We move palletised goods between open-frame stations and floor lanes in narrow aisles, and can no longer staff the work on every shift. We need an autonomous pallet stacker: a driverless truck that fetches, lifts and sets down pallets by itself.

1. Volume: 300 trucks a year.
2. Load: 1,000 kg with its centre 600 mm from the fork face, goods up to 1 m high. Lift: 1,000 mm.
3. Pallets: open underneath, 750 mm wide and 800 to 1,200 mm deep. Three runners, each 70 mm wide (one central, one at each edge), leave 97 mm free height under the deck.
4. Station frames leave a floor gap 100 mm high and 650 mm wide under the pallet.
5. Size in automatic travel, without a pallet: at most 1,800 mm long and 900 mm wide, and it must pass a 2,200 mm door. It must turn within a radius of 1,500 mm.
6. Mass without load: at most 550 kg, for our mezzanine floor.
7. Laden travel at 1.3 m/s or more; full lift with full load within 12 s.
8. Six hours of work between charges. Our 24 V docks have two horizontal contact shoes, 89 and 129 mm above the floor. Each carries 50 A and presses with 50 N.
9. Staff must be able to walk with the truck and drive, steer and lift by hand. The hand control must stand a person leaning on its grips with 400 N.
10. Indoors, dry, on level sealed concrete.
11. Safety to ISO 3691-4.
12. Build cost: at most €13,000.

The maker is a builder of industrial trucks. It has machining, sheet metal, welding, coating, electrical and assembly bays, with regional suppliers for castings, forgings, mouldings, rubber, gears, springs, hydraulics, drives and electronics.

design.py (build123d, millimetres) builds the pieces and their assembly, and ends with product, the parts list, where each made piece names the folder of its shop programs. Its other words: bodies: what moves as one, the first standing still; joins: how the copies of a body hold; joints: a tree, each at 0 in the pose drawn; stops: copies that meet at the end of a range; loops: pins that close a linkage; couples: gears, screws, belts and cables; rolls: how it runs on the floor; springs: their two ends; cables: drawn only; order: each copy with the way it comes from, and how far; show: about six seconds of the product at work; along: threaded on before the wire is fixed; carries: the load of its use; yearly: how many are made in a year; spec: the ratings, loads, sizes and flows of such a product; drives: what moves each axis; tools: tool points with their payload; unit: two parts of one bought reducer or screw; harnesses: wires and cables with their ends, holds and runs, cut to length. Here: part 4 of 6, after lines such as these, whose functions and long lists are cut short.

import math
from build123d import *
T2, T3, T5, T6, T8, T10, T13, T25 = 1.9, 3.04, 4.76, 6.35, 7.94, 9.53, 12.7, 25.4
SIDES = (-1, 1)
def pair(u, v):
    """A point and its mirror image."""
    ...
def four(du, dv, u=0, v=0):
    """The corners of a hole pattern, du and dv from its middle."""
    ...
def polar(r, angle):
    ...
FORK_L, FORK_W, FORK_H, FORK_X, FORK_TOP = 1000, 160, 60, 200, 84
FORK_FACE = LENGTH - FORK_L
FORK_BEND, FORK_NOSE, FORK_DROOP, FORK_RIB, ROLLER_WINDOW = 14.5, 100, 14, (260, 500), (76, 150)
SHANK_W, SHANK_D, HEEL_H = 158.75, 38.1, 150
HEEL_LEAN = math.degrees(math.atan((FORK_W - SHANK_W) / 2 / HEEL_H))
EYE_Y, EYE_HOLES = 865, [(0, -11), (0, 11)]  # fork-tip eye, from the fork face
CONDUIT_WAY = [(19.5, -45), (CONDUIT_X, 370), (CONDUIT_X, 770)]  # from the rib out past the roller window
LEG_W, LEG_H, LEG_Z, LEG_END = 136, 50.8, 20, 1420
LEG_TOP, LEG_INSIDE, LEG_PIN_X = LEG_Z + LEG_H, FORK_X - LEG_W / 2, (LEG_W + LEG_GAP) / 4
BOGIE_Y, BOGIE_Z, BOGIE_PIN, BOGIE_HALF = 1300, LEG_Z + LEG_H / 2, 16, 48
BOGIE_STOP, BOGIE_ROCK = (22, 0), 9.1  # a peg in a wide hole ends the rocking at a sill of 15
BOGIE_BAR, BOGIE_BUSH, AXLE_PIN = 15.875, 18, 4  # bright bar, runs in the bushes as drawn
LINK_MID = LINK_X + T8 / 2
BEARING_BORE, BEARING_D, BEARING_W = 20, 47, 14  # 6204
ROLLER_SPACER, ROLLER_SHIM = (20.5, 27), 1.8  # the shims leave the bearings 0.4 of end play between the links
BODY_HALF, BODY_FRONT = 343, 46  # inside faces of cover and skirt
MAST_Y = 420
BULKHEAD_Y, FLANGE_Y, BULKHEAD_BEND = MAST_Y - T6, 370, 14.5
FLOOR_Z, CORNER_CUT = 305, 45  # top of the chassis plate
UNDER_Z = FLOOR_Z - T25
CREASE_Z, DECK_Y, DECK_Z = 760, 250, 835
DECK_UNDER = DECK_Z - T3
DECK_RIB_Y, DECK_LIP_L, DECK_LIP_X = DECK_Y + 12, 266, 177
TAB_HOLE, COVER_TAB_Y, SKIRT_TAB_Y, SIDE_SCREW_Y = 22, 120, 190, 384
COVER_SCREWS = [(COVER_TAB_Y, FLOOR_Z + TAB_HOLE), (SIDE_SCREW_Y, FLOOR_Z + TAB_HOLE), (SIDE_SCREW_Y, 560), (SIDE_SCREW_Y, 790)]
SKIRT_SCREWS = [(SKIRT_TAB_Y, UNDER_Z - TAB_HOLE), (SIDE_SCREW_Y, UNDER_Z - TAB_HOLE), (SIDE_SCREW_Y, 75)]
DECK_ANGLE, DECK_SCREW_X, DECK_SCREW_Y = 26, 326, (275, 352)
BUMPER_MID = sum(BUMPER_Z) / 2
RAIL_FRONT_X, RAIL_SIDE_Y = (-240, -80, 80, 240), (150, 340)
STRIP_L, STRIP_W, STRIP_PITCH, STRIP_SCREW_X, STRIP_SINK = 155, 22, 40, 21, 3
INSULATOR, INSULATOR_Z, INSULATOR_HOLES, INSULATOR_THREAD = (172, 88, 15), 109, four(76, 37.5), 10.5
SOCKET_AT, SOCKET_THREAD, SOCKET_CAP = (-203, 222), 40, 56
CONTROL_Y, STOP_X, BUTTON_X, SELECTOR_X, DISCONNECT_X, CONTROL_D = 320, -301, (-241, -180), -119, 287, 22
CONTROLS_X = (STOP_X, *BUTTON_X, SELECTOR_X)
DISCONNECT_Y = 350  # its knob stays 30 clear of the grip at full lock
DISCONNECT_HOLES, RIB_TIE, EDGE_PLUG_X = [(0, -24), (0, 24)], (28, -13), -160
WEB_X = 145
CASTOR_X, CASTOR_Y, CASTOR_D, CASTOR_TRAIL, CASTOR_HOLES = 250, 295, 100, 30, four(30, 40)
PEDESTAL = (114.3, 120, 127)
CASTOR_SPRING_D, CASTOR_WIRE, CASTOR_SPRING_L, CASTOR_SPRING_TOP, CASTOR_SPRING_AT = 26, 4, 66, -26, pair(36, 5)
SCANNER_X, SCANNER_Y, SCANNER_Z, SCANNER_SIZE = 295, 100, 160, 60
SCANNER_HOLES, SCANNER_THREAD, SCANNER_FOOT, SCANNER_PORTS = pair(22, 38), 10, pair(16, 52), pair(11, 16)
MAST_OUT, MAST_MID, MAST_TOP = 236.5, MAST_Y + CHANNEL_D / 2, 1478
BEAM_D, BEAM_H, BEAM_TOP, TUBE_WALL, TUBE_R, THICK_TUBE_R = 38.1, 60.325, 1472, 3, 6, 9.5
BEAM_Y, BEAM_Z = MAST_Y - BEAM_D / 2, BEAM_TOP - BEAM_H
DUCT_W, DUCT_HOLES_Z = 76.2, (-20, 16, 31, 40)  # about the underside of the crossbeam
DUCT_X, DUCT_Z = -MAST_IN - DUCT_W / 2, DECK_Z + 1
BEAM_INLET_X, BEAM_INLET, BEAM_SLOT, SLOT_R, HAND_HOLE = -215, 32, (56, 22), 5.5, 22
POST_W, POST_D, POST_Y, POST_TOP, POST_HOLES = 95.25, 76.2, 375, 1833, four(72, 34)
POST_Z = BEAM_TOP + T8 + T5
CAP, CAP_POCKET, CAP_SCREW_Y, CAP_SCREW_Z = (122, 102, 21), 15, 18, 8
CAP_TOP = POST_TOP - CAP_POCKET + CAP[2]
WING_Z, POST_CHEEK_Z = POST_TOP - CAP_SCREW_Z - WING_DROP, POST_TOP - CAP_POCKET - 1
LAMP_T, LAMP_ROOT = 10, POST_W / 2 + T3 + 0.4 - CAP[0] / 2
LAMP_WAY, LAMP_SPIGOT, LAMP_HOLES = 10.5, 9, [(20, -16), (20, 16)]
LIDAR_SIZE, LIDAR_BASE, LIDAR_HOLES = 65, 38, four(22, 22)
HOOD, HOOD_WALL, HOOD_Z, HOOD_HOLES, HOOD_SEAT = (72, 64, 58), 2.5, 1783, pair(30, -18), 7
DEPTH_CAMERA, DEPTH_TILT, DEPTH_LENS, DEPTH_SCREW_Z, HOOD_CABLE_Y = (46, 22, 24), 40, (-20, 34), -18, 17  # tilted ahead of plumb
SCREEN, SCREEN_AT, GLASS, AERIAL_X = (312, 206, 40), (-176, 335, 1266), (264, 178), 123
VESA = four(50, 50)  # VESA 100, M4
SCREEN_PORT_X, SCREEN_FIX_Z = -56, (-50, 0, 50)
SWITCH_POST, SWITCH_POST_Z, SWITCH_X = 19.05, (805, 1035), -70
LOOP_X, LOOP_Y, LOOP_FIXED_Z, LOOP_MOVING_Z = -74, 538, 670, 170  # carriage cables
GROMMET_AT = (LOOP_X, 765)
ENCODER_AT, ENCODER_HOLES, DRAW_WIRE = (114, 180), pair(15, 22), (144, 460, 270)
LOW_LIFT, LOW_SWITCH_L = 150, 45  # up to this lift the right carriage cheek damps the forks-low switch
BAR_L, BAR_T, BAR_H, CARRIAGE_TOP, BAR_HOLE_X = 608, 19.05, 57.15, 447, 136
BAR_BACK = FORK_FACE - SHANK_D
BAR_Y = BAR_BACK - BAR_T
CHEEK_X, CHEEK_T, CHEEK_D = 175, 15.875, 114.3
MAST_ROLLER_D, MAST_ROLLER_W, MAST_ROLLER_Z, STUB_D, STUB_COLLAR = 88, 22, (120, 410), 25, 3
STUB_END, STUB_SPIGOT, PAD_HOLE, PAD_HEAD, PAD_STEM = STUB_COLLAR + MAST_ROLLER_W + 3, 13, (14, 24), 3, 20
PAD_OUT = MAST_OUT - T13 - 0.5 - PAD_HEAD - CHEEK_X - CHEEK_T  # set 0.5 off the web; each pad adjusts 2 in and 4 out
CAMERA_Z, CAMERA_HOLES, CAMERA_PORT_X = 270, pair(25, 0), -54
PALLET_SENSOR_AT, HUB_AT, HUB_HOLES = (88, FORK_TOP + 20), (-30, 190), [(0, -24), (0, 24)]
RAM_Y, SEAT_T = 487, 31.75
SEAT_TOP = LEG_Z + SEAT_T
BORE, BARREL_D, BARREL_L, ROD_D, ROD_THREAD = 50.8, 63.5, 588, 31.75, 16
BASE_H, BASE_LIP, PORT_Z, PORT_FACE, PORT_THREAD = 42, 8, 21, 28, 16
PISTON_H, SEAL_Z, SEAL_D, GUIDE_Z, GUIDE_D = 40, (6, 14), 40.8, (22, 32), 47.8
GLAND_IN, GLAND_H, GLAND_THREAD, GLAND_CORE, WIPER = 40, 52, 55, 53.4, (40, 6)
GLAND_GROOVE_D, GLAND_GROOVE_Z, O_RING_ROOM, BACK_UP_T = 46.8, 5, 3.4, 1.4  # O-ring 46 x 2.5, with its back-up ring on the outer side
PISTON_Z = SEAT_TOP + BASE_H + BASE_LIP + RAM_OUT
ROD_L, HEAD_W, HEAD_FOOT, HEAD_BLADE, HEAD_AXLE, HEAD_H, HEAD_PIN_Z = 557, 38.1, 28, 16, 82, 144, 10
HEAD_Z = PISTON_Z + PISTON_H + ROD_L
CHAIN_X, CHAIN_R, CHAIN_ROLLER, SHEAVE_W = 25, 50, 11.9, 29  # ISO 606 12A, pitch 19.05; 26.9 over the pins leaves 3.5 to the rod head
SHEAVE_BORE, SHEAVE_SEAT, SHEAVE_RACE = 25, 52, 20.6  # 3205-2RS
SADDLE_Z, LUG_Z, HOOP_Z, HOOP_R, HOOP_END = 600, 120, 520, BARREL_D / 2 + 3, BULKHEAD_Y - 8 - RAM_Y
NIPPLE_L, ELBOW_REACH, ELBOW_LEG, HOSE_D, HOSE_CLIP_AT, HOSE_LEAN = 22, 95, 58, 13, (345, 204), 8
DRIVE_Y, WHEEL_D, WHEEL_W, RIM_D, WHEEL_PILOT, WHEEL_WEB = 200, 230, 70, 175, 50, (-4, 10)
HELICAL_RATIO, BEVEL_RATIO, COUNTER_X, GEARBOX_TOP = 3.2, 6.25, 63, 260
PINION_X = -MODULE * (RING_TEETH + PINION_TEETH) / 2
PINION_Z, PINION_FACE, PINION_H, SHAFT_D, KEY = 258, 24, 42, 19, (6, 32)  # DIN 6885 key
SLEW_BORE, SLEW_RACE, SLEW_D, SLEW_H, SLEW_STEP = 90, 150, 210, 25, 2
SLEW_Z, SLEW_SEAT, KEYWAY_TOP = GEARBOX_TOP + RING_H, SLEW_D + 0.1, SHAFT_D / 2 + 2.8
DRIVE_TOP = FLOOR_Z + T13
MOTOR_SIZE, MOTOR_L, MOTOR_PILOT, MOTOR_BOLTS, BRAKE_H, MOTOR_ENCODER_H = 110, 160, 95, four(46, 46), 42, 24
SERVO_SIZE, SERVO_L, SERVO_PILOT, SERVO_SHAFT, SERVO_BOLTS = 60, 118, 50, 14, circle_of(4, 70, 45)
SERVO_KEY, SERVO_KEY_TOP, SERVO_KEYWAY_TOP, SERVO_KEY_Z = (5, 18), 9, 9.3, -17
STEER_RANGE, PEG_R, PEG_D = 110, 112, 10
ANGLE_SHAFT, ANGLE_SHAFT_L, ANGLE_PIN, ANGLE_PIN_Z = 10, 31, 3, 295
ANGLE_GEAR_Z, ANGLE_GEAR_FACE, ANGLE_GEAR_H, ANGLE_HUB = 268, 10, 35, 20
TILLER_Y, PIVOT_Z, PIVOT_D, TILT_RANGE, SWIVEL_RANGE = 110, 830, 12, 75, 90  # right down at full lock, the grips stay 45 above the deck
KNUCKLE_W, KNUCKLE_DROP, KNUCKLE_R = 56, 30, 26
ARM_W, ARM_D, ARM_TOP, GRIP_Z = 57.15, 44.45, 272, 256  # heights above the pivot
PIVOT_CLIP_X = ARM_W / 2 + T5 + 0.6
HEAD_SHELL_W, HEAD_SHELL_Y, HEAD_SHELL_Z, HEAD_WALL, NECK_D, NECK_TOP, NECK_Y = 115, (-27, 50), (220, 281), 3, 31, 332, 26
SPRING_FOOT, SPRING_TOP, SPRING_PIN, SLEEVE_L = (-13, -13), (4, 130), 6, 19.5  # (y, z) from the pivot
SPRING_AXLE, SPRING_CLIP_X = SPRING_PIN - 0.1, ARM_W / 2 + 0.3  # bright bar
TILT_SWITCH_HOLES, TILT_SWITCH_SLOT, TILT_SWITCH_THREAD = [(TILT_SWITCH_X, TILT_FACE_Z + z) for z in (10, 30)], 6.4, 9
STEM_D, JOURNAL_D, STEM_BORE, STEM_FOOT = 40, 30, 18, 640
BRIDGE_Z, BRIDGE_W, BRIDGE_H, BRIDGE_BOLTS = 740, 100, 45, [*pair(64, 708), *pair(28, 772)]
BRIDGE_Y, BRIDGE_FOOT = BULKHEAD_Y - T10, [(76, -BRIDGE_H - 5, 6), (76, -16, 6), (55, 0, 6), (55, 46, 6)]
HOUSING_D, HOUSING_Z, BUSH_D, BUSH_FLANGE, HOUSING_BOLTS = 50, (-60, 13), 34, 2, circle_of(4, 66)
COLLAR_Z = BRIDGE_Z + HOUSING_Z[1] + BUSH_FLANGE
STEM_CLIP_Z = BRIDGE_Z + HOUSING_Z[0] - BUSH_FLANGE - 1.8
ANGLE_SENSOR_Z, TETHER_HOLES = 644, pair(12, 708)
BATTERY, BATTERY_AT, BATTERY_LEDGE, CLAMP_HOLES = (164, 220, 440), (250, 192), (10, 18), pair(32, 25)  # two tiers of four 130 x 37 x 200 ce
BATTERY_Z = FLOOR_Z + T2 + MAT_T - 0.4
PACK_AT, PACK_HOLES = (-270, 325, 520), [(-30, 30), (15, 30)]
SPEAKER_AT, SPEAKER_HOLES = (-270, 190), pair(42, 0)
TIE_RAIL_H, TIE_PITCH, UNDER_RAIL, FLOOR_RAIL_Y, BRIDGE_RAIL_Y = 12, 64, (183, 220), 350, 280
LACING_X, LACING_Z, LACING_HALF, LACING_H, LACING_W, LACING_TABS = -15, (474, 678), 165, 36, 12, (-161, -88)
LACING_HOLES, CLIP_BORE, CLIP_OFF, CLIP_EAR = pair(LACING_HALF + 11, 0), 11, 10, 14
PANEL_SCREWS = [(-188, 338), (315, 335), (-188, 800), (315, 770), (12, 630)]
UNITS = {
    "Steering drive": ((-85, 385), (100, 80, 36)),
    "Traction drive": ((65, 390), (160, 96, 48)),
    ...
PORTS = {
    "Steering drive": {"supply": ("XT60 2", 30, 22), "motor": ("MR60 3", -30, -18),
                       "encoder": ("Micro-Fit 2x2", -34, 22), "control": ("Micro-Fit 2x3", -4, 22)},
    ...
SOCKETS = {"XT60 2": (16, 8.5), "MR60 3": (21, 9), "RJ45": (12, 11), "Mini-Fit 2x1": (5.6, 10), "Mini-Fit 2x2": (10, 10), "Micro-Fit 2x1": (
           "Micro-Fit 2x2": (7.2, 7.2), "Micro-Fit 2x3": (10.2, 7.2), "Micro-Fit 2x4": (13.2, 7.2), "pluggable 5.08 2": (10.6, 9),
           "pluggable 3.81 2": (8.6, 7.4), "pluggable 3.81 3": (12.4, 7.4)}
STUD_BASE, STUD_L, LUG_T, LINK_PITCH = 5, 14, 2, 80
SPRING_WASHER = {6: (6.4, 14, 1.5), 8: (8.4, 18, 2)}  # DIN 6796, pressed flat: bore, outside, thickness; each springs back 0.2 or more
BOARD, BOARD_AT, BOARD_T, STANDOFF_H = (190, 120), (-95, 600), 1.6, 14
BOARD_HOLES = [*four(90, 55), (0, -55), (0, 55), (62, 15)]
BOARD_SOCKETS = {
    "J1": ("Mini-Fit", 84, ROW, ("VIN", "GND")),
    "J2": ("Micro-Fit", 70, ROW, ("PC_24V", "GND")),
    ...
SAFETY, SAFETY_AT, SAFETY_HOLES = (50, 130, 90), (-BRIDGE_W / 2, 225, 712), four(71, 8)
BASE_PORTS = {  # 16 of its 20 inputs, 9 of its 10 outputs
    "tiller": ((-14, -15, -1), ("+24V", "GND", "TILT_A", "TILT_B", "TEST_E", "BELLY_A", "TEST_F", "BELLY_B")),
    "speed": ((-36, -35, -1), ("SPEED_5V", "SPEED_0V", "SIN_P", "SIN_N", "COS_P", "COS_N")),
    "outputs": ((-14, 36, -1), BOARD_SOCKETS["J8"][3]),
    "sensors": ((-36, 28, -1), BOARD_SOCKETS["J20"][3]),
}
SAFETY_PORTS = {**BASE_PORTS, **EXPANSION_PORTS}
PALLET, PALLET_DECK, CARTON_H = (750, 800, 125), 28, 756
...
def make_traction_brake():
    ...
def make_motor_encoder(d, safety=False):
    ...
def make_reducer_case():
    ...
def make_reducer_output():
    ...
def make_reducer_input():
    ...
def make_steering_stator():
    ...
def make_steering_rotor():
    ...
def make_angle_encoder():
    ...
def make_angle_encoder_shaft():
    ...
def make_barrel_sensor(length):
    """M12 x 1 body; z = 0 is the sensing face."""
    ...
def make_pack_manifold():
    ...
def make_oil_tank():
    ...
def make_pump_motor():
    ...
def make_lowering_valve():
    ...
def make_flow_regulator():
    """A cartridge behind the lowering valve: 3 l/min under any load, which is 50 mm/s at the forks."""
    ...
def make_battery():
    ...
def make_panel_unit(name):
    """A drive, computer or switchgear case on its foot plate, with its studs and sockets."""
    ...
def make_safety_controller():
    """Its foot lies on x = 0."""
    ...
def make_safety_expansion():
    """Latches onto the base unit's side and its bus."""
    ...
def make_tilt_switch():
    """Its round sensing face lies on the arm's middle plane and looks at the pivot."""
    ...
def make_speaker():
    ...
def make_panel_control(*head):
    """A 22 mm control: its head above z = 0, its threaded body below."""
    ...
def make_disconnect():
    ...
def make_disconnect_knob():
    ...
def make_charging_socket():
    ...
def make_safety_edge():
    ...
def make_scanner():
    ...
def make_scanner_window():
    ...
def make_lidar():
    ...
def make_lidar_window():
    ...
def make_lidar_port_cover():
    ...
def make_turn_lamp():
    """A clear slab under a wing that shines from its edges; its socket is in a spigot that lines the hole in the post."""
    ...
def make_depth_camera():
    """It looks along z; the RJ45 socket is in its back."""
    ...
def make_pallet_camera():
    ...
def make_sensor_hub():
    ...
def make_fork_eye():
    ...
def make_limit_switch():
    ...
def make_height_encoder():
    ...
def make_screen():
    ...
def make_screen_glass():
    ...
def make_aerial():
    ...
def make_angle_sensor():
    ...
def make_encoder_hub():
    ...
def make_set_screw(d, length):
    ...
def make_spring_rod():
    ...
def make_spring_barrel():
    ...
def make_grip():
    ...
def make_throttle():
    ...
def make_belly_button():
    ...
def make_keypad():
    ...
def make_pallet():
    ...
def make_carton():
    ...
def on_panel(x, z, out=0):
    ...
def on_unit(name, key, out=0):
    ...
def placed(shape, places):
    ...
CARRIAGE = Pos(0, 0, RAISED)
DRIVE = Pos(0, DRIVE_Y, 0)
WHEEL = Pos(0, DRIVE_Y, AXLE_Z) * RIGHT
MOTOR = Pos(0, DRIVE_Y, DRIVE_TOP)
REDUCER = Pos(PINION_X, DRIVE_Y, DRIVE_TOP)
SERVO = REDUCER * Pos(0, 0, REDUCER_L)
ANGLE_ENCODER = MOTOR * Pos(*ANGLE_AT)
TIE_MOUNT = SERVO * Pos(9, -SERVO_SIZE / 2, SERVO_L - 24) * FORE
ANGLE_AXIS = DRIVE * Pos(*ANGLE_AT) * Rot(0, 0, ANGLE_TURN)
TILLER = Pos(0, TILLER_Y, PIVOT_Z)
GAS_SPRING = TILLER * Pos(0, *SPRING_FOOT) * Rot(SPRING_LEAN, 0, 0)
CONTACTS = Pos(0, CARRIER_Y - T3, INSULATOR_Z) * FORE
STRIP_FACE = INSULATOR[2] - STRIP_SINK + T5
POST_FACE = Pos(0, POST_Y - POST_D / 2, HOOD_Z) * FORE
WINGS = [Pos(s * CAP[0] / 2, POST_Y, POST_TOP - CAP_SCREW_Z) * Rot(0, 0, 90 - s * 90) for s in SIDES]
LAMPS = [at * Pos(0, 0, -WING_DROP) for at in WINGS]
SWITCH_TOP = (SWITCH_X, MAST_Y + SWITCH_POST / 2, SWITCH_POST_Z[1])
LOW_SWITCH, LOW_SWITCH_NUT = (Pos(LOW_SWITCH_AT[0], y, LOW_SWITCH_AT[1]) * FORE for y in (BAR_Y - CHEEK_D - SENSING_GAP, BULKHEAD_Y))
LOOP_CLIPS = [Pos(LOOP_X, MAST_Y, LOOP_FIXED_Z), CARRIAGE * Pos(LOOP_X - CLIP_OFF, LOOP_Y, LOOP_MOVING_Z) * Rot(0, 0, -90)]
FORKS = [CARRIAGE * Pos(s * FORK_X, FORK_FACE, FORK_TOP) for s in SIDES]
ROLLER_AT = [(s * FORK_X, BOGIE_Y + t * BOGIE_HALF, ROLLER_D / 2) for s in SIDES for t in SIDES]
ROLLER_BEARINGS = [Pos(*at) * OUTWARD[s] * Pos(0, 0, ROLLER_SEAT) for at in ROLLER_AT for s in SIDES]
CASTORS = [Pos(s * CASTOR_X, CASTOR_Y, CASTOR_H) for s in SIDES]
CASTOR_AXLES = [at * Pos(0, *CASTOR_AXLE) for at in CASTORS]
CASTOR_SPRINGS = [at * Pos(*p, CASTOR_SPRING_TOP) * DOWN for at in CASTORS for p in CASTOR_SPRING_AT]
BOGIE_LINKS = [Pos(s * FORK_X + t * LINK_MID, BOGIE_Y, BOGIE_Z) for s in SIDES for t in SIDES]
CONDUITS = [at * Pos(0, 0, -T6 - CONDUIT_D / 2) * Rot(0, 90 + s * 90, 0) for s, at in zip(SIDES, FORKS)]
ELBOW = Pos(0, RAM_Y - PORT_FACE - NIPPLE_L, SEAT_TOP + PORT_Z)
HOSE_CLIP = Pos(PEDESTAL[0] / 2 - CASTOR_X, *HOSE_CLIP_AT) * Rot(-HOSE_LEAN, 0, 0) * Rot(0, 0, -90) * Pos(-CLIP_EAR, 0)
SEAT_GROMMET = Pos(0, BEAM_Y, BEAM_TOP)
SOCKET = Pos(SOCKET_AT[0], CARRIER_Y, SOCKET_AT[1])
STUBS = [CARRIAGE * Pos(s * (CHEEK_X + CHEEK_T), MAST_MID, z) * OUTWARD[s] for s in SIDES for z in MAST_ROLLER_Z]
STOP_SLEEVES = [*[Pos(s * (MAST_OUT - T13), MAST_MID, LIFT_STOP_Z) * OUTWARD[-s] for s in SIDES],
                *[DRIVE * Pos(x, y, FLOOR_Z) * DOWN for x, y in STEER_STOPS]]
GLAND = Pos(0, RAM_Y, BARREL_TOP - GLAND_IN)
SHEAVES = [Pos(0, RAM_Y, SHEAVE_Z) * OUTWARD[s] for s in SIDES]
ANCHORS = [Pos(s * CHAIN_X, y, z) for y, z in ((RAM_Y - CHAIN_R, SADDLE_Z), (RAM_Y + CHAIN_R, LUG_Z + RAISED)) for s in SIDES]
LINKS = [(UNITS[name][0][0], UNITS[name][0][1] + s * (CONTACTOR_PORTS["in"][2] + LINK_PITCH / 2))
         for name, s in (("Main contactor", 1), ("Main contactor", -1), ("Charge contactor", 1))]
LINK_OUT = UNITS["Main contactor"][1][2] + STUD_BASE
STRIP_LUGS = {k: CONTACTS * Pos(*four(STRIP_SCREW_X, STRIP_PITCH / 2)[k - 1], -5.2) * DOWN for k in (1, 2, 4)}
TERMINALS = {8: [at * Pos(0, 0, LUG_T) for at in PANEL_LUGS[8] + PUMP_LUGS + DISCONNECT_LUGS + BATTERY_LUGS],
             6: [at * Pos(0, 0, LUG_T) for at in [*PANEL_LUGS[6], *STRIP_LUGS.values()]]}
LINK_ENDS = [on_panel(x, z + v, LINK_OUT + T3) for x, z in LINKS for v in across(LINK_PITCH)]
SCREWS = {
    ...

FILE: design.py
    "Clip screw": ("ISO7380", 4, 8, [at * Pos(CLIP_EAR, 3) * REAR for at in [*LOOP_CLIPS, HOSE_CLIP]]),
    "Board screw": ("ISO7380", 3, 10, [on_panel(BOARD_AT[0] + x, BOARD_AT[1] + z, STANDOFF_H - T5 + BOARD_T) for x, z in BOARD_HOLES]),
    "Post screw": ("ISO7380", 6, 12, [Pos(x, POST_Y + y, POST_Z) for x, y in POST_HOLES]),
    "Cap screw": ("ISO7380", 5, 25,
                  [Pos(s * (CAP[0] / 2 + T3), POST_Y + t * CAP_SCREW_Y, POST_TOP - CAP_SCREW_Z) * OUTWARD[s] for s in SIDES for t in SIDES]),
    "Lidar screw": ("ISO4762", 4, 12, [Pos(x, POST_Y + y, POST_TOP) * DOWN for x, y in LIDAR_HOLES]),
    "Lamp screw": ("ISO7380", 3, 10, [at * Pos(*p, 3 - LAMP_T) * DOWN for at in LAMPS for p in LAMP_HOLES]),
    "Hood screw": ("ISO4762", 4, 12, [POST_FACE * Pos(x, y, HOOD_SEAT) for x, y in HOOD_HOLES]),
    "Depth camera screw": ("ISO7380", 3, 10, [POST_FACE * DEPTH_VIEW * Pos(s * (DEPTH_CAMERA[0] / 2 + 5), 0, DEPTH_SCREW_Z) * OUTWARD[s] for s in SIDES]),
    "Tiller switch screw": ("ISO7380", 3, 10, [TILLER * Pos(x, -ARM_D / 2, z) * FORE for x, z in TILT_SWITCH_HOLES]),
    "Controller screw": ("ISO7380", 4, 8, [Pos(*SAFETY_AT) * Pos(-3, *p) * LEFT for p in SAFETY_HOLES]),
    "Carrier screw": ("ISO7380", 6, 12, [at * Pos(0, 0, T5) for at in CARRIER_FEET]),
    "Screen screw": ("ISO4762", 4, 12, [Pos(*SCREEN_AT) * Pos(x, T6, z) * REAR for x, z in VESA]),
    "Bracket screw": ("ISO7380", 5, 12, [Pos(DUCT_X - DUCT_W / 2 - T6, BEAM_Y, SCREEN_AT[2] + z) * LEFT for z in SCREEN_FIX_Z]),
    "Disconnect screw": ("ISO7380", 5, 12, [Pos(DISCONNECT_X + x, DISCONNECT_Y + y, DECK_Z) for x, y in DISCONNECT_HOLES]),
    "Deck screw": ("ISO7380", 5, 8, [Pos(s * DECK_SCREW_X, y, DECK_Z) for s in SIDES for y in DECK_SCREW_Y]),
    "Strip screw": ("ISO10642", 6, 35, [CONTACTS * Pos(x, y, STRIP_FACE) for x, y in four(STRIP_SCREW_X, STRIP_PITCH / 2)]),
    "Insulator screw": ("ISO4762", 4, 12, [CONTACTS * Pos(x, y, -T3) * DOWN for x, y in INSULATOR_HOLES]),
    "Rail screw": ("ISO7380", 5, 8, [Pos(x, BODY_FRONT, BUMPER_MID) * REAR for x in RAIL_FRONT_X]
                   + [Pos(s * BODY_HALF, y, BUMPER_MID) * OUTWARD[-s] for s in SIDES for y in RAIL_SIDE_Y]),
    "Skirt screw": ("ISO7380", 6, 10, [Pos(s * (BODY_HALF + T3), y, z) * OUTWARD[s] for s in SIDES for y, z in SKIRT_SCREWS]),

    "Cover screw": ("ISO7380", 6, 10, [Pos(s * (BODY_HALF + T2), y, z) * OUTWARD[s] for s in SIDES for y, z in COVER_SCREWS]),
}


def screws(name):
    standard, d, length, places = SCREWS[name]
    return placed(make_screw(standard, d, length), places)


if __name__ == "__main__":
    bearing_inner, bearing_outer = make_ring(BEARING_BORE, 28.6, BEARING_W), make_ring(29.2, BEARING_D, BEARING_W)
    assembly = Compound(children=[
        Location() * make_bulkhead(),  # Bulkhead-1
        Location() * make_chassis_plate(),  # Chassis plate-1
        *placed(make_chassis_web(), [Pos(s * WEB_X, BULKHEAD_Y, UNDER_Z) for s in SIDES]),  # Chassis web
        *placed(make_castor_pedestal(), [Pos(s * CASTOR_X, CASTOR_Y, UNDER_Z - PEDESTAL[2] / 2) for s in SIDES]),  # Castor pedestal
        *placed(make_cover_tab(), [Pos(s * (BODY_HALF - T6 / 2), 0, 0) * at for at in (Pos(0, COVER_TAB_Y, FLOOR_Z), Pos(0, SKIRT_TAB_Y, UNDER_Z) * DOWN) for s in SIDES]),  # Cover tab
        *placed(make_deck_bracket(), [Pos(s * BODY_HALF, sum(DECK_SCREW_Y) / 2, DECK_UNDER) * Rot(0, 0, 90 - s * 90) for s in SIDES]),  # Deck bracket
        *placed(make_leg(), [Pos(s * FORK_X, BOGIE_Y, BOGIE_Z) for s in SIDES]),  # Leg
        *placed(make_mast_foot(), [Pos(s * (MAST_OUT + T6 / 2), MAST_Y, LEG_TOP) for s in SIDES]),  # Mast foot
        *placed(make_mast_channel(), [Pos(s * MAST_OUT, MAST_MID, LEG_TOP) * Rot(0, 0, s * 90) for s in SIDES]),  # Mast channel
        Pos(0, RAM_Y, SEAT_TOP) * make_cylinder_seat(),  # Cylinder seat-1
        Pos(0, RAM_Y, SADDLE_Z) * make_saddle(),  # Saddle-1
        Pos(0, MAST_Y, SADDLE_Z) * make_saddle_rib(),  # Saddle rib-1
        Pos(0, BULKHEAD_Y, BRIDGE_Z) * make_bridge_pad(),  # Bridge pad-1
        Pos(0, BEAM_Y, BEAM_Z + BEAM_H / 2) * make_crossbeam(),  # Crossbeam-1
        *placed(make_beam_strap(), [Pos(s * (MAST_OUT + T13 / 2), MAST_Y, BEAM_Z) for s in SIDES]),  # Beam strap
        Pos(0, POST_Y, BEAM_TOP) * make_post_seat(),  # Post seat-1
        *placed(make_seat_gusset(), [Pos(x, MAST_Y - BEAM_D, BEAM_TOP) for x in across(POST_W)]),  # Seat gusset
        Pos(DUCT_X, BEAM_Y, DUCT_Z) * make_cable_duct(),  # Cable duct-1
        Pos(-MAST_OUT - T13, MAST_Y, BEAM_Z) * make_duct_cap(),  # Duct cap-1
        Pos(*SWITCH_TOP[:2], SWITCH_POST_Z[0]) * make_switch_post(),  # Switch post-1
        Pos(SWITCH_X, MAST_Y, DECK_Z + 1) * make_switch_post_foot(),  # Switch post foot-1
        Pos(*BATTERY_AT, FLOOR_Z) * make_battery_tray(),  # Battery tray-1
        *placed(make_tie_rail(), TIE_RAILS),  # Tie rail

        *placed(make_load_roller(), [Pos(*at) * RIGHT for at in ROLLER_AT]),  # Load roller
        *placed(bearing_outer, ROLLER_BEARINGS),  # Roller bearing outer
        *placed(bearing_inner, ROLLER_BEARINGS),  # Roller bearing inner
        *placed(make_roller_spacer(), [Pos(*at) * RIGHT for at in ROLLER_AT]),  # Roller spacer
        *placed(make_ring(BEARING_BORE + 0.2, 28, ROLLER_SHIM), [at * Pos(0, 0, BEARING_W) for at in ROLLER_BEARINGS]),  # Roller shim
        *placed(make_roller_axle(), [Pos(*at) * RIGHT for at in ROLLER_AT]),  # Roller axle
        *placed(make_bogie_link(), BOGIE_LINKS),  # Bogie link
        *placed(make_ring(BOGIE_PIN, BOGIE_BUSH + 0.04, 8), [at * Pos(-4, 0) * RIGHT for at in BOGIE_LINKS]),  # Bogie bush
        *placed(make_pin(AXLE_PIN, 32, 2.4), [Pos(*at) * Pos(s * LINK_MID, 0, -16) for at in ROLLER_AT for s in SIDES]),  # Axle pin
        *placed(make_bogie_pin(), [Pos(s * FORK_X, BOGIE_Y, BOGIE_Z) * OUTWARD[s] for s in SIDES]),  # Bogie pin
        *placed(make_pin(8, 30, 5), [Pos(s * (FORK_X + LEG_W / 2), BOGIE_Y + BOGIE_STOP[0], BOGIE_Z) * OUTWARD[-s] for s in SIDES]),  # Bogie peg
        *placed(make_pin(5, 36, 3), [Pos(x, BOGIE_Y, BOGIE_Z - 18) for x in across(2 * (FORK_X + LEG_PIN_X))] + [Pos(-18, RAM_Y, HEAD_Z + HEAD_PIN_Z) * RIGHT]),  # Spring pin
        *placed(make_castor_shim(), CASTORS),  # Castor shim
        *placed(make_castor_plate(), CASTORS),  # Castor plate
        *placed(make_castor_fork(), CASTORS),  # Castor fork
        *placed(make_castor_arm(), CASTORS),  # Castor arm
        *placed(make_ring(CASTOR_SPRING_D - 2 * CASTOR_WIRE, CASTOR_SPRING_D, CASTOR_SPRING_L), CASTOR_SPRINGS),  # Castor spring
        *placed(make_castor_wheel(), [at * RIGHT for at in CASTOR_AXLES]),  # Castor wheel

        Pos(0, DRIVE_Y, FLOOR_Z) * make_drive_plate(),  # Drive plate-1
        Pos(0, DRIVE_Y, SLEW_Z + SLEW_STEP) * make_slewing_outer(),  # Slewing bearing outer-1
        Pos(0, DRIVE_Y, SLEW_Z) * make_slewing_inner(),  # Slewing bearing inner-1
        Pos(0, DRIVE_Y, GEARBOX_TOP) * make_ring_gear(),  # Ring gear-1
        DRIVE * Pos(0, PEG_R, SLEW_Z - 15) * make_pin(PEG_D, 32, 6),  # Steering peg-1
        DRIVE * make_gearbox_housing(),  # Gearbox housing-1
        DRIVE * make_gearbox_input(),  # Gearbox input-1
        Pos(COUNTER_X, DRIVE_Y, 0) * make_countershaft(),  # Gearbox countershaft-1
        WHEEL * make_gearbox_output(),  # Gearbox output-1
        WHEEL * make_wheel_hub(),  # Wheel hub-1
        WHEEL * make_tyre(),  # Drive tyre-1
        MOTOR * make_traction_stator(),  # Traction stator-1
        MOTOR * make_traction_rotor(),  # Traction rotor-1
        MOTOR * Pos(0, 0, MOTOR_L) * make_traction_brake(),  # Traction brake-1
        MOTOR * Pos(0, 0, MOTOR_L + 6) * make_ring(SHAFT_D, 76, 8),  # Brake disc-1
        MOTOR * Pos(0, 0, MOTOR_L + BRAKE_H) * make_motor_encoder(64, safety=True),  # Traction encoder-1
        REDUCER * make_reducer_case(),  # Steering reducer-1
        REDUCER * make_reducer_output(),  # Reducer output-1
        REDUCER * make_reducer_input(),  # Reducer input-1
        Pos(PINION_X, DRIVE_Y, PINION_Z) * make_pinion(),  # Pinion-1
        Pos(PINION_X, DRIVE_Y, PINION_Z + PINION_H / 2) * make_key(),  # Pinion key-1
        Pos(PINION_X, DRIVE_Y, PINION_Z - 2) * make_ring(6.4, 25, 2),  # Pinion washer-1
        SERVO * make_steering_stator(),  # Steering stator-1
        SERVO * make_steering_rotor(),  # Steering rotor-1
        SERVO * Pos(SERVO_KEY_TOP + 5, 0, SERVO_KEY_Z) * RIGHT * make_set_screw(4, 5),  # Hub set screw-2
        SERVO * Pos(0, 0, SERVO_L) * make_motor_encoder(50),  # Steering encoder-1
        ANGLE_ENCODER * make_angle_encoder(),  # Angle encoder-1
        ANGLE_AXIS * Pos(0, 0, DRIVE_TOP) * make_angle_encoder_shaft(),  # Angle encoder shaft-1
        ANGLE_AXIS * Pos(0, 0, ANGLE_GEAR_Z) * make_encoder_gear(),  # Encoder gear-1
        ANGLE_AXIS * Pos(0, -ANGLE_HUB / 2, ANGLE_PIN_Z) * REAR * make_pin(ANGLE_PIN, ANGLE_HUB, 1.8),  # Encoder gear pin-1
        TIE_MOUNT * make_tie_mount(),  # Tie mount-1
        DRIVE * Pos(0, PEG_R + 2, SLEW_Z + 18) * make_barrel_sensor(45),  # Zero switch-1
        *placed(make_nut(12, 17, 4), [MOTOR * Pos(0, PEG_R + 2), CARRIAGE * Pos(PALLET_SENSOR_AT[0], BAR_BACK + T5, PALLET_SENSOR_AT[1]) * REAR, LOW_SWITCH_NUT]),  # Sensor nut

        Pos(0, RAM_Y, SEAT_TOP) * make_cylinder_base(),  # Cylinder base-1
        Pos(0, RAM_Y, SEAT_TOP + BASE_H) * make_barrel(),  # Cylinder barrel-1
        Pos(0, RAM_Y - PORT_FACE, SEAT_TOP + PORT_Z) * FORE * make_burst_valve(),  # Burst valve-1
        ELBOW * make_hose_elbow(),  # Hose elbow-1
        HOSE_CLIP * make_conduit_clip(HOSE_D),  # Hose clip-1
        Pos(0, RAM_Y, PISTON_Z) * make_piston(),  # Piston-1
        Pos(0, RAM_Y, PISTON_Z + SEAL_Z[0] + 0.5) * make_ring(SEAL_D, BORE + 1.4, 6.5),  # Piston seal-1
        Pos(0, RAM_Y, PISTON_Z + GUIDE_Z[0] + 0.15) * make_circlip(GUIDE_D, BORE - 0.06, 9.7, 2),  # Guide ring-1
        Pos(0, RAM_Y, PISTON_Z + PISTON_H) * make_piston_rod(),  # Piston rod-1
        GLAND * make_gland(),  # Gland-1
        GLAND * Pos(0, 0, GLAND_GROOVE_Z + O_RING_ROOM / 2) * make_gland_seal(),  # Gland O-ring-1
        GLAND * Pos(0, 0, GLAND_GROOVE_Z + O_RING_ROOM) * make_circlip(GLAND_GROOVE_D, BORE, BACK_UP_T, 0.3),  # Gland back-up ring-1
        GLAND * Pos(0, 0, GLAND_H - WIPER[1]) * make_ring(ROD_D, WIPER[0] + 0.1, WIPER[1]),  # Rod wiper-1
        Pos(0, RAM_Y, HEAD_Z) * make_rod_head(),  # Rod head-1
        SHEAVES[1] * make_sheave_axle(),  # Sheave axle-1
        *placed(make_sheave_spacer(), SHEAVES),  # Sheave spacer
        *placed(make_ring(SHEAVE_BORE, 34, SHEAVE_RACE), [at * Pos(0, 0, CHAIN_X - SHEAVE_RACE / 2) for at in SHEAVES]),  # Sheave bearing inner
        *placed(make_ring(34.6, SHEAVE_SEAT, SHEAVE_RACE), [at * Pos(0, 0, CHAIN_X - SHEAVE_RACE / 2) for at in SHEAVES]),  # Sheave bearing outer
        *placed(make_sheave(), [at * Pos(0, 0, CHAIN_X) for at in SHEAVES]),  # Sheave
        *placed(make_circlip(46, 55, 2, 8), [at * Pos(0, 0, CHAIN_X + SHEAVE_RACE / 2 + 0.05) for at in SHEAVES]),  # Bore circlip
        *placed(make_circlip(23.9, 31, 1.2, 3), [at * Pos(0, 0, CHAIN_X + SHEAVE_RACE / 2 + 0.05) for at in SHEAVES]),  # Axle circlip
        Pos(0, RAM_Y, HEAD_Z + HEAD_H) * make_chain_guard(),  # Chain guard-1
        Pos(0, RAM_Y, HOOP_Z) * make_hoop(),  # Cylinder hoop-1
        *placed(make_nut(6, 10, 5.2), [Pos(x, BULKHEAD_Y, z) * FORE for x, z in pair(HOOP_R, HOOP_Z)]),  # Hoop nut
        *placed(make_chain_anchor(), ANCHORS),  # Chain anchor
        *placed(make_nut(14, 21, 12.8), [at * DOWN for at in ANCHORS]),  # Anchor nut
        *placed(make_nut(14, 21, 7), [at * Pos(0, 0, T10) for at in ANCHORS]),  # Anchor lock nut

        *placed(make_fork_blade(), FORKS),  # Fork blade
        *placed(make_fork_rib(), FORKS),  # Fork rib
        *placed(make_heel_block(), [at * Pos(0, -SHANK_D / 2) for at in FORKS]),  # Heel block
        *placed(make_fork_shank(), [at * Pos(0, -SHANK_D / 2) for at in FORKS]),  # Fork shank
        *placed(make_heel_plate(), [at * Pos(s * (FORK_W + T10) / 2, 0, -FORK_BEND - T6) * Rot(0, -s * HEEL_LEAN, 0) for at in FORKS for s in SIDES]),  # Heel plate
        *placed(make_shank_cap(), [at * Pos(0, -SHANK_D / 2, CARRIAGE_TOP - FORK_TOP - T3) for at in FORKS]),  # Shank cap
        *placed(make_fork_conduit(), CONDUITS),  # Fork conduit
        CARRIAGE * Pos(0, BAR_Y, FORK_TOP) * make_lower_bar(),  # Lower bar-1
        CARRIAGE * Pos(0, BAR_Y, CARRIAGE_TOP) * make_upper_bar(),  # Upper bar-1
        *placed(make_edge_strip(), [CARRIAGE * Pos(x, BAR_Y, FORK_TOP + BAR_H) for x in across(BAR_L - BAR_T / 2)]),  # Edge strip
        *placed(make_carriage_cheek(), [CARRIAGE * Pos(s * (CHEEK_X + CHEEK_T / 2), BAR_Y) for s in SIDES]),  # Carriage cheek
        *placed(make_roller_stub(), STUBS),  # Roller stub
        CARRIAGE * Pos(0, BAR_BACK) * make_centre_plate(),  # Centre plate-1
        CARRIAGE * Pos(0, RAM_Y, LUG_Z) * make_chain_lug(),  # Chain lug-1
        CARRIAGE * Pos(LOOP_X - CLIP_OFF, BAR_Y) * make_switch_vane(),  # Switch vane-1
        *placed(make_ring(STUB_D, 40, MAST_ROLLER_W), [at * Pos(0, 0, STUB_COLLAR) for at in STUBS]),  # Mast roller inner
        *placed(make_mast_roller(), [at * Pos(0, 0, STUB_COLLAR) for at in STUBS]),  # Mast roller
        *placed(make_circlip(23.9, 31, 1.2, 3), [at * Pos(0, 0, STUB_COLLAR + MAST_ROLLER_W + 0.05) for at in STUBS]),  # Roller circlip
        *placed(make_thrust_pad(), [at * Pos(0, 0, PAD_OUT) * DOWN for at in STUBS]),  # Thrust pad
        *placed(make_set_screw(8, 35), [at * Pos(0, 0, PAD_OUT - PAD_STEM - 35) * DOWN for at in STUBS]),  # Pad set screw
        *placed(make_nut(8, 13, 6.8), [at * Pos(0, 0, -STUB_SPIGOT) * DOWN for at in STUBS]),  # Pad lock nut
        *placed(make_stop_sleeve(), STOP_SLEEVES),  # Stop sleeve
        *placed(make_fork_eye(), [at * Pos(0, EYE_Y, -T6) for at in FORKS]),  # Fork tip sensor
        CARRIAGE * Pos(0, BAR_BACK + T5, CAMERA_Z) * REAR * make_pallet_camera(),  # Pallet camera-1
        CARRIAGE * Pos(PALLET_SENSOR_AT[0], FORK_FACE - 6, PALLET_SENSOR_AT[1]) * FORE * make_barrel_sensor(34),  # Pallet sensor-1
        CARRIAGE * Pos(HUB_AT[0], BAR_BACK, HUB_AT[1]) * FORE * make_sensor_hub(),  # Sensor hub-1
        CARRIAGE * Pos(CHEEK_X, *DRAW_WIRE[1:]) * LEFT * make_nut(6, 10, 5.2),  # Peg nut-1
        Pos(*SWITCH_TOP) * make_limit_switch(),  # Lift limit switch-1
        LOW_SWITCH * make_barrel_sensor(LOW_SWITCH_L),  # Forks low switch-1
        Pos(ENCODER_AT[0], MAST_Y, ENCODER_AT[1]) * make_height_encoder(),  # Height encoder-1
        Pos(GROMMET_AT[0], BULKHEAD_Y, GROMMET_AT[1]) * REAR * make_grommet(),  # Grommet-1
        Pos(*SWITCH_TOP[:2], SWITCH_POST_Z[0]) * make_post_bush(),  # Post bush-1
        *placed(make_conduit_clip(), LOOP_CLIPS),  # Conduit clip

        Pos(0, TILLER_Y, BRIDGE_Z) * make_tiller_bridge(),  # Tiller bridge-1
        Pos(0, BRIDGE_Y, BRIDGE_Z) * make_bridge_foot(),  # Bridge foot-1
        Pos(0, TILLER_Y, BRIDGE_Z) * make_stem_housing(),  # Stem housing-1
        *placed(make_stem_bush(), [Pos(0, TILLER_Y, BRIDGE_Z + HOUSING_Z[1]), Pos(0, TILLER_Y, BRIDGE_Z + HOUSING_Z[0]) * DOWN]),  # Stem bush
        *placed(make_nut(6, 10, 5.2), [Pos(x, TILLER_Y + y, BRIDGE_Z - T5) * DOWN for x, y in HOUSING_BOLTS]),  # Housing nut
        Pos(0, TILLER_Y, COLLAR_Z + 2) * make_swivel_lug(),  # Swivel lug-1
        Pos(0, TILLER_Y, COLLAR_Z) * make_tiller_stem(),  # Tiller stem-1
        Pos(0, TILLER_Y, STEM_CLIP_Z + 0.05) * make_circlip(28.6, 37, 1.5, 3),  # Stem circlip-1
        Pos(0, TILLER_Y, ANGLE_SENSOR_Z) * make_angle_sensor(),  # Tiller encoder-1
        Pos(0, TILLER_Y, ANGLE_SENSOR_Z) * make_encoder_hub(),  # Tiller encoder hub-1
        Pos(0, TILLER_Y - JOURNAL_D / 2 + 0.03 - 5, ANGLE_SENSOR_Z + 26) * FORE * make_set_screw(4, 5),  # Hub set screw-1
        TILLER * make_knuckle(),  # Knuckle-1
        TILLER * Pos(KNUCKLE_W / 2 - T5, 0) * make_tilt_cam(),  # Tilt cam-1
        TILLER * make_tilt_switch(),  # Tiller switch-1
        TILLER * make_tiller_arm(),  # Tiller arm-1
        *placed(make_arm_cheek(), [TILLER * Pos(x, 0) for x in across(ARM_W + T5)]),  # Arm cheek
        TILLER * RIGHT * make_pivot_pin(),  # Pivot pin-1
        *placed(make_circlip(9, 18.5, 1.1, 7.6), [TILLER * OUTWARD[s] * Pos(0, 0, PIVOT_CLIP_X + 0.02) for s in SIDES]),  # Pivot clip
        TILLER * Pos(-27.5, *SPRING_FOOT) * RIGHT * make_pin(SPRING_PIN, 55, 3.6),  # Gas spring pin-1
        TILLER * Pos(0, *SPRING_TOP) * RIGHT * make_gas_spring_axle(),  # Gas spring axle-1
        *placed(make_circlip(5, 11, 0.7, 4.1), [TILLER * Pos(0, *SPRING_TOP) * OUTWARD[s] * Pos(0, 0, SPRING_CLIP_X + 0.05) for s in SIDES]),  # Axle clip
        *placed(make_eye_sleeve(), [TILLER * Pos(s * x, *p) * OUTWARD[s] for x, p in ((3.3, SPRING_FOOT), (5.4, SPRING_TOP)) for s in SIDES]),  # Eye sleeve
        GAS_SPRING * make_spring_rod(),  # Gas spring rod-1
        GAS_SPRING * make_spring_barrel(),  # Gas spring barrel-1
        TILLER * make_tiller_head(),  # Tiller head-1
        TILLER * Pos(0, 0, GRIP_Z) * make_handlebar(),  # Handlebar-1
        TILLER * Pos(0, -22.5, GRIP_Z) * REAR * make_pin(5, 45, 3),  # Handlebar pin-1
        *placed(make_throttle(), [TILLER * Pos(0, 0, GRIP_Z) * OUTWARD[s] for s in SIDES]),  # Throttle
        *placed(make_grip(), [TILLER * Pos(0, 0, GRIP_Z) * OUTWARD[s] for s in SIDES]),  # Grip
        TILLER * Pos(0, NECK_Y, NECK_TOP) * make_belly_button(),  # Belly button-1
        TILLER * Pos(0, HEAD_SHELL_Y[1]) * make_keypad(),  # Tiller keypad-1

        Pos(*PACK_AT) * make_pack_manifold(),  # Pump manifold-1
        Pos(*PACK_AT) * make_oil_tank(),  # Oil tank-1
        Pos(*PACK_AT) * make_pump_motor(),  # Pump motor-1
        Pos(*PACK_AT) * Pos(28, -60, 34) * FORE * make_lowering_valve(),  # Lowering valve-1
        Pos(*PACK_AT) * Pos(-4, -60, 46) * FORE * make_flow_regulator(),  # Flow regulator-1
        Pos(*SAFETY_AT) * make_safety_controller(),  # Safety controller-1
        Pos(*SAFETY_AT) * make_safety_expansion(),  # Safety expansion-1
        Pos(*BATTERY_AT, FLOOR_Z + T2) * make_battery_mat(),  # Battery mat-1
        Pos(*BATTERY_AT, BATTERY_Z) * make_battery(),  # Battery-1
        *placed(make_battery_clamp(), BATTERY_CLAMPS),  # Battery clamp
        Pos(*SPEAKER_AT, FLOOR_Z) * make_speaker(),  # Speaker-1
        on_panel(0, 0) * make_panel(),  # Electrical panel-1
        *placed(make_panel_spacer(), [Pos(x, BULKHEAD_Y, z) * FORE for x, z in PANEL_SCREWS]),  # Panel spacer
        on_panel(*UNITS["Steering drive"][0]) * make_panel_unit("Steering drive"),  # Steering drive-1
        on_panel(*UNITS["Traction drive"][0]) * make_panel_unit("Traction drive"),  # Traction drive-1
        on_panel(*UNITS["Computer"][0]) * make_panel_unit("Computer"),  # Computer-1
        on_panel(*UNITS["Network switch"][0]) * make_panel_unit("Network switch"),  # Network switch-1
        on_panel(*UNITS["Converter"][0]) * make_panel_unit("Converter"),  # Converter-1
        on_panel(*UNITS["Supply fuses"][0]) * make_panel_unit("Supply fuses"),  # Supply fuses-1
        on_panel(*UNITS["Drive fuses"][0]) * make_panel_unit("Drive fuses"),  # Drive fuses-1
        on_panel(*UNITS["Main contactor"][0]) * make_panel_unit("Main contactor"),  # Main contactor-1
        on_panel(*UNITS["Charge contactor"][0]) * make_panel_unit("Charge contactor"),  # Charge contactor-1
        on_panel(*UNITS["Return bar"][0]) * make_panel_unit("Return bar"),  # Return bar-1
        *placed(make_lacing_bar(), [on_panel(LACING_X, z) for z in LACING_Z]),  # Lacing bar
        *placed(make_bus_link(), [on_panel(x, z, LINK_OUT) for x, z in LINKS]),  # Bus link
        *placed(make_ring(*SPRING_WASHER[8]), LINK_ENDS),  # Link washer

        *placed(make_ring(*SPRING_WASHER[8]), TERMINALS[8]),  # Terminal washer M8
        *placed(make_ring(*SPRING_WASHER[6]), TERMINALS[6]),  # Terminal washer M6
        *placed(make_nut(8, 13, 6.8), [at * Pos(0, 0, SPRING_WASHER[8][2]) for at in LINK_ENDS]),  # Link nut
        *placed(make_nut(8, 13, 6.8), [at * Pos(0, 0, SPRING_WASHER[8][2]) for at in TERMINALS[8]]),  # Terminal nut M8
        *placed(make_nut(6, 10, 5.2), [at * Pos(0, 0, SPRING_WASHER[6][2]) for at in TERMINALS[6]]),  # Terminal nut M6
        *placed(make_ring(3, 4.2, STANDOFF_H), [on_panel(BOARD_AT[0] + x, BOARD_AT[1] + z, -T5) for x, z in BOARD_HOLES]),  # Standoff
        on_panel(*BOARD_AT, STANDOFF_H - T5) * make_io_board(),  # IO board-1

        *placed(make_scanner_bracket(), SCANNERS),  # Scanner bracket
        *placed(make_scanner(), SCANNERS),  # Safety scanner
        *placed(make_scanner_window(), SCANNERS),  # Scanner window
        Pos(0, POST_Y, BEAM_TOP + T8) * make_post_flange(),  # Post flange-1
        Pos(0, POST_Y, POST_Z) * make_post(),  # Post-1
        *placed(make_post_cheek(), [Pos(x, POST_Y, POST_CHEEK_Z) for x in across(POST_W + T3)]),  # Post cheek
        SEAT_GROMMET * make_seat_grommet(),  # Seat grommet-1
        Pos(BEAM_INLET_X, BEAM_Y, BEAM_TOP) * make_blanking_plug(),  # Blanking plug-1
        Pos(0, POST_Y, POST_TOP) * make_post_cap(),  # Post cap-1
        *placed(make_wing(), WINGS),  # Wing
        *placed(make_turn_lamp(), LAMPS),  # Turn lamp
        Pos(0, POST_Y, CAP_TOP) * make_lidar(),  # Lidar-1
        Pos(0, POST_Y, CAP_TOP + LIDAR_BASE) * make_lidar_window(),  # Lidar window-1
        Pos(0, POST_Y - LIDAR_SIZE / 2, CAP_TOP) * make_lidar_port_cover(),  # Lidar port cover-1
        POST_FACE * DEPTH_VIEW * make_depth_camera(),  # Depth camera-1
        POST_FACE * make_camera_hood(),  # Camera hood-1
        Pos(*SCREEN_AT) * make_screen_bracket(),  # Screen bracket-1
        Pos(*SCREEN_AT) * FORE * make_screen(),  # Screen-1
        Pos(*SCREEN_AT) * FORE * Pos(0, 0, SCREEN[2] - 3) * make_screen_glass(),  # Screen glass-1
        *placed(make_aerial(), [Pos(*SCREEN_AT) * Pos(s * AERIAL_X, -12, SCREEN[1] / 2) for s in SIDES]),  # Aerial

        Location() * make_deck(),  # Deck-1
        Pos(0, DECK_RIB_Y, DECK_UNDER) * make_deck_rib(),  # Deck rib-1
        *placed(make_deck_lip(), [Pos(s * DECK_LIP_X, 0, DECK_UNDER) for s in SIDES]),  # Deck lip
        Pos(STOP_X, CONTROL_Y, DECK_Z) * make_panel_control((29, 0), (29, 20), (34, 22), (34, 32, 4), (0, 32)),  # Emergency stop button-1
        *placed(make_panel_control((26, 0), (26, 8), (29, 9), (29, 16), (20, 21), (0, 21)), [Pos(x, CONTROL_Y, DECK_Z) for x in BUTTON_X]),  # Push button
        Pos(SELECTOR_X, CONTROL_Y, DECK_Z) * make_panel_control((26, 0), (24, 4), (0, 5)),  # Mode selector-1
        *placed(make_nut(CONTROL_D, 26, 4), [Pos(x, CONTROL_Y, DECK_UNDER) * DOWN for x in CONTROLS_X]),  # Panel nut
        Pos(DISCONNECT_X, DISCONNECT_Y, DECK_UNDER) * make_disconnect(),  # Battery disconnect-1
        Pos(DISCONNECT_X, DISCONNECT_Y, DECK_UNDER + 12) * make_disconnect_knob(),  # Disconnect knob-1
        Location() * make_upper_skirt(),  # Upper skirt-1
        Location() * make_lower_skirt(),  # Lower skirt-1
        Pos(0, 0, BUMPER_MID) * make_bumper_rail(),  # Bumper rail-1
        Location() * make_safety_edge(),  # Safety edge-1
        Location() * make_contact_carrier(),  # Contact carrier-1
        CONTACTS * make_contact_plate(),  # Contact plate-1
        CONTACTS * make_insulator(),  # Contact insulator-1
        *placed(make_charging_strip(), [CONTACTS * Pos(0, y, STRIP_FACE) for y in across(STRIP_PITCH)]),  # Charging strip
        *placed(make_nut(6, 10, 5.2), [CONTACTS * Pos(*p) * DOWN for p in four(STRIP_SCREW_X, STRIP_PITCH / 2)]),  # Strip nut
        *placed(make_nut(6, 10, 5.2), [CONTACTS * Pos(*p, STRIP_FACE - T5) * DOWN for p in four(STRIP_SCREW_X, STRIP_PITCH / 2)]),  # Stud nut
        SOCKET * FORE * make_charging_socket(),  # Charging socket-1
        SOCKET * Pos(0, T5) * REAR * make_nut(SOCKET_THREAD, 46, 6),  # Socket nut-1
        Location() * make_cover(),  # Cover-1

        *screws("Castor screw"),  # Castor screw
        *screws("Wheel screw"),  # Wheel screw
        *screws("Ring screw"),  # Ring screw
        *screws("Slewing screw"),  # Slewing screw
        *screws("Motor screw"),  # Motor screw
        *screws("Input screw"),  # Input screw
        *screws("Reducer screw"),  # Reducer screw
        *screws("Servo screw"),  # Servo screw
        *screws("Pinion screw"),  # Pinion screw
        *screws("Angle encoder screw"),  # Angle encoder screw
        *screws("Drive screw"),  # Drive screw
        *screws("Stop screw"),  # Stop screw
        *screws("Guard screw"),  # Guard screw
        *screws("Pack screw"),  # Pack screw
        *screws("Encoder screw"),  # Encoder screw
        *screws("Wire peg"),  # Wire peg
        *screws("Switch screw"),  # Switch screw
        *screws("Eye screw"),  # Eye screw
        *screws("Camera screw"),  # Camera screw
        *screws("Hub screw"),  # Hub screw
        *screws("Bridge screw"),  # Bridge screw
        *screws("Housing screw"),  # Housing screw
        *screws("Swivel stop screw"),  # Swivel stop screw
        *screws("Tether screw"),  # Tether screw
        *screws("Keypad screw"),  # Keypad screw
        *screws("Scanner screw"),  # Scanner screw
        *screws("Scanner foot screw"),  # Scanner foot screw
        *screws("Clamp screw"),  # Clamp screw
        *screws("Speaker screw"),  # Speaker screw
        *screws("Panel screw"),  # Panel screw
        *screws("Unit screw"),  # Unit screw
        *screws("Lacing screw"),  # Lacing screw
        *screws("Clip screw"),  # Clip screw
        *screws("Board screw"),  # Board screw
        *screws("Post screw"),  # Post screw
        *screws("Cap screw"),  # Cap screw
        *screws("Lidar screw"),  # Lidar screw
        *screws("Lamp screw"),  # Lamp screw
        *screws("Hood screw"),  # Hood screw
        *screws("Depth camera screw"),  # Depth camera screw
        *screws("Tiller switch screw"),  # Tiller switch screw
        *screws("Controller screw"),  # Controller screw
        *screws("Carrier screw"),  # Carrier screw
        *screws("Screen screw"),  # Screen screw
        *screws("Bracket screw"),  # Bracket screw
        *screws("Disconnect screw"),  # Disconnect screw
        *screws("Deck screw"),  # Deck screw
        *screws("Strip screw"),  # Strip screw
        *screws("Insulator screw"),  # Insulator screw
        *screws("Rail screw"),  # Rail screw
        *screws("Skirt screw"),  # Skirt screw
        *screws("Cover screw"),  # Cover screw

        CARRIAGE * Pos(0, FORK_FACE + PALLET_GAP, FORK_TOP) * make_pallet(),  # Pallet-1
        CARRIAGE * Pos(0, FORK_FACE + PALLET_GAP, FORK_TOP + PALLET_DECK) * make_carton(),  # Carton-1
    ])


# =========================== Wiring ===========================
X, Y, Z = ([*way] for way in WAYS.values())
ABOVE, BELOW, FRONT, BEHIND, FROM_LEFT, FROM_RIGHT = Z, [0, 0, -1], [0, -1, 0], Y, [-1, 0, 0], X
COLOURS = ("brown", "blue", "black", "white", "grey", "pink", "violet", "orange")
# Pin and colour of each core in turn: an IEC 60947-5-2 sensor (24 V, 0 V, output), and a scanner's M12 (24 V, 0 V, two OSSDs, three field inputs)
SENSOR_PINS = ((1, "brown"), (3, "blue"), (4, "black"))
SCANNER_PINS = ((2, "brown"), (7, "blue"), (5, "grey"), (6, "pink"), (1, "white"), (3, "green"), (4, "yellow"))


def xyz(place):
    return [round(c, 3) for c in place.position]


def slant(angle):
    """A way out in the panel's plane."""
    x, z = polar(1, angle)
    return [round(x, 3), 0, round(z, 3)]


def end(copy, by, place, out, **more):
    return {"on": copy, "by": by, "at": xyz(place), "out": out, **more}


def header(ref, **more):
    return {"board": "IO board-1", "ref": ref, "keyed": "numbered sleeve and branch length", **more}


def port(name, key, out=FRONT, **more):
    """A socket or stud of a unit on the panel."""
    kind = PORTS[name][key][0]
    if kind in SOCKETS:
        return end(f"{name}-1", kind, on_unit(name, key), out, row=X, keyed="numbered sleeve and branch length", **more)
    return end(f"{name}-1", kind, on_unit(name, key, STUD_BASE), out, row=FRONT)


def safety_port(key, **more):
    (x, y, side), nets = SAFETY_PORTS[key]
    unit = "Safety controller-1" if key in BASE_PORTS else "Safety expansion-1"
    return end(unit, f"pluggable 3.81 {len(nets)}", Pos(*SAFETY_AT) * Pos(x, y, side * SAFETY[2] / 2), [0, 0, side],
               row=Y, keyed="coding pins", **more)


def strip_stud(k, out):
    return end(f"Strip nut-{k}", "ring M6", STRIP_LUGS[k], out, row=Y, after="Socket nut-1")


def socket_pole(z):
    return end("Charging socket-1", "screw", SOCKET * Pos(16, 28, z), X, after="Socket nut-1")


def conduit_points(k):
    """Along a fork's conduit, from the tip to the heel."""
    heel, knee, tip = (Vector(*p) for p in CONDUIT_WAY)
    way = [tip + (0, 10), *[a + (b - a) * (n / 5) for a, b in ((tip, knee), (knee, heel)) for n in range(1, 6)]]
    return [xyz(CONDUITS[k - 1] * Pos(p)) for p in way]


def scanner_port(k, n, by):
    x, z = SCANNER_PORTS[n]
    return end(f"Safety scanner-{k}", by, SCANNERS[k - 1] * Pos(x, SCANNER_SIZE / 2 + 10, z),
               xyz(Pos(Plane(SCANNERS[k - 1]).y_dir)), keyed="A and D coding")


def bar_tie(k, x, bundle):
    return {"tie": f"Lacing bar-{k}", "at": xyz(on_panel(x, LACING_Z[k - 1], LACING_H + bundle / 2)), "along": X}


def tab_tie(k, tab, bundle):
    return {"tie": f"Lacing bar-{k}", "at": xyz(on_panel(LACING_TABS[tab], LACING_Z[k - 1] + LACING_W, LACING_H + bundle / 2)), "along": Z}


def rail_tie(k, window, bundle, beside=0):
    rail, off = TIE_RAILS[k - 1], (beside * (T3 + bundle) / 2, TIE_RAIL_H - 3) if beside else (0, TIE_RAIL_H + bundle / 2)
    return {"tie": f"Tie rail-{k}", "at": xyz(rail * Pos((window - 2.5) * TIE_PITCH, *off)), "along": xyz(Pos(Plane(rail).x_dir))}


def cable(kind, d, start, to, nets, first=1, amps=0.2, pins=None):
    """Its cores leave from the given first pin on, and arrive from pin 1 on unless pins are given."""
    pins = pins or [(k + 1, COLOURS[k % len(COLOURS)]) for k in range(len(nets))]
    return {"kind": f"{len(nets)}x{kind}", "d": d, "from": start, "to": to,
            "cores": [[net, str(first + k), str(pin), colour, amps] for k, (net, (pin, colour)) in enumerate(zip(nets, pins))]}


def from_board(kind, d, ref, to, first=1, last=None, **more):
    return cable(kind, d, ref, to, BOARD_SOCKETS[ref][3][first - 1:last], first, **more)


def ethernet(start, to, kind="flexible patch cable"):
    return {"kind": f"Cat6 {kind}", "d": 4.8, "from": start, "to": to, "amps": 0.3}


def harness(name, ends, runs, holds=None, wires=(), cables=(), after="Carrier screw-1"):
    return {"name": name, "after": after, "ends": ends, "holds": holds or {}, "runs": runs, "wires": list(wires), "cables": list(cables)}


def jumper(name, a, b, way, net, wire, amps, **more):
    return harness(name, {"a": a, "b": b}, [["a", *way, "b"]], wires=[[net, "a.1", "b.1", wire, amps]], **more)


def lead(name, a, b, way, kind, d, nets, amps=0.2, **more):
    return harness(name, {"a": a, "b": b}, [["a", *way, "b"]], cables=[cable(kind, d, "a", "b", nets, amps=amps)], **more)
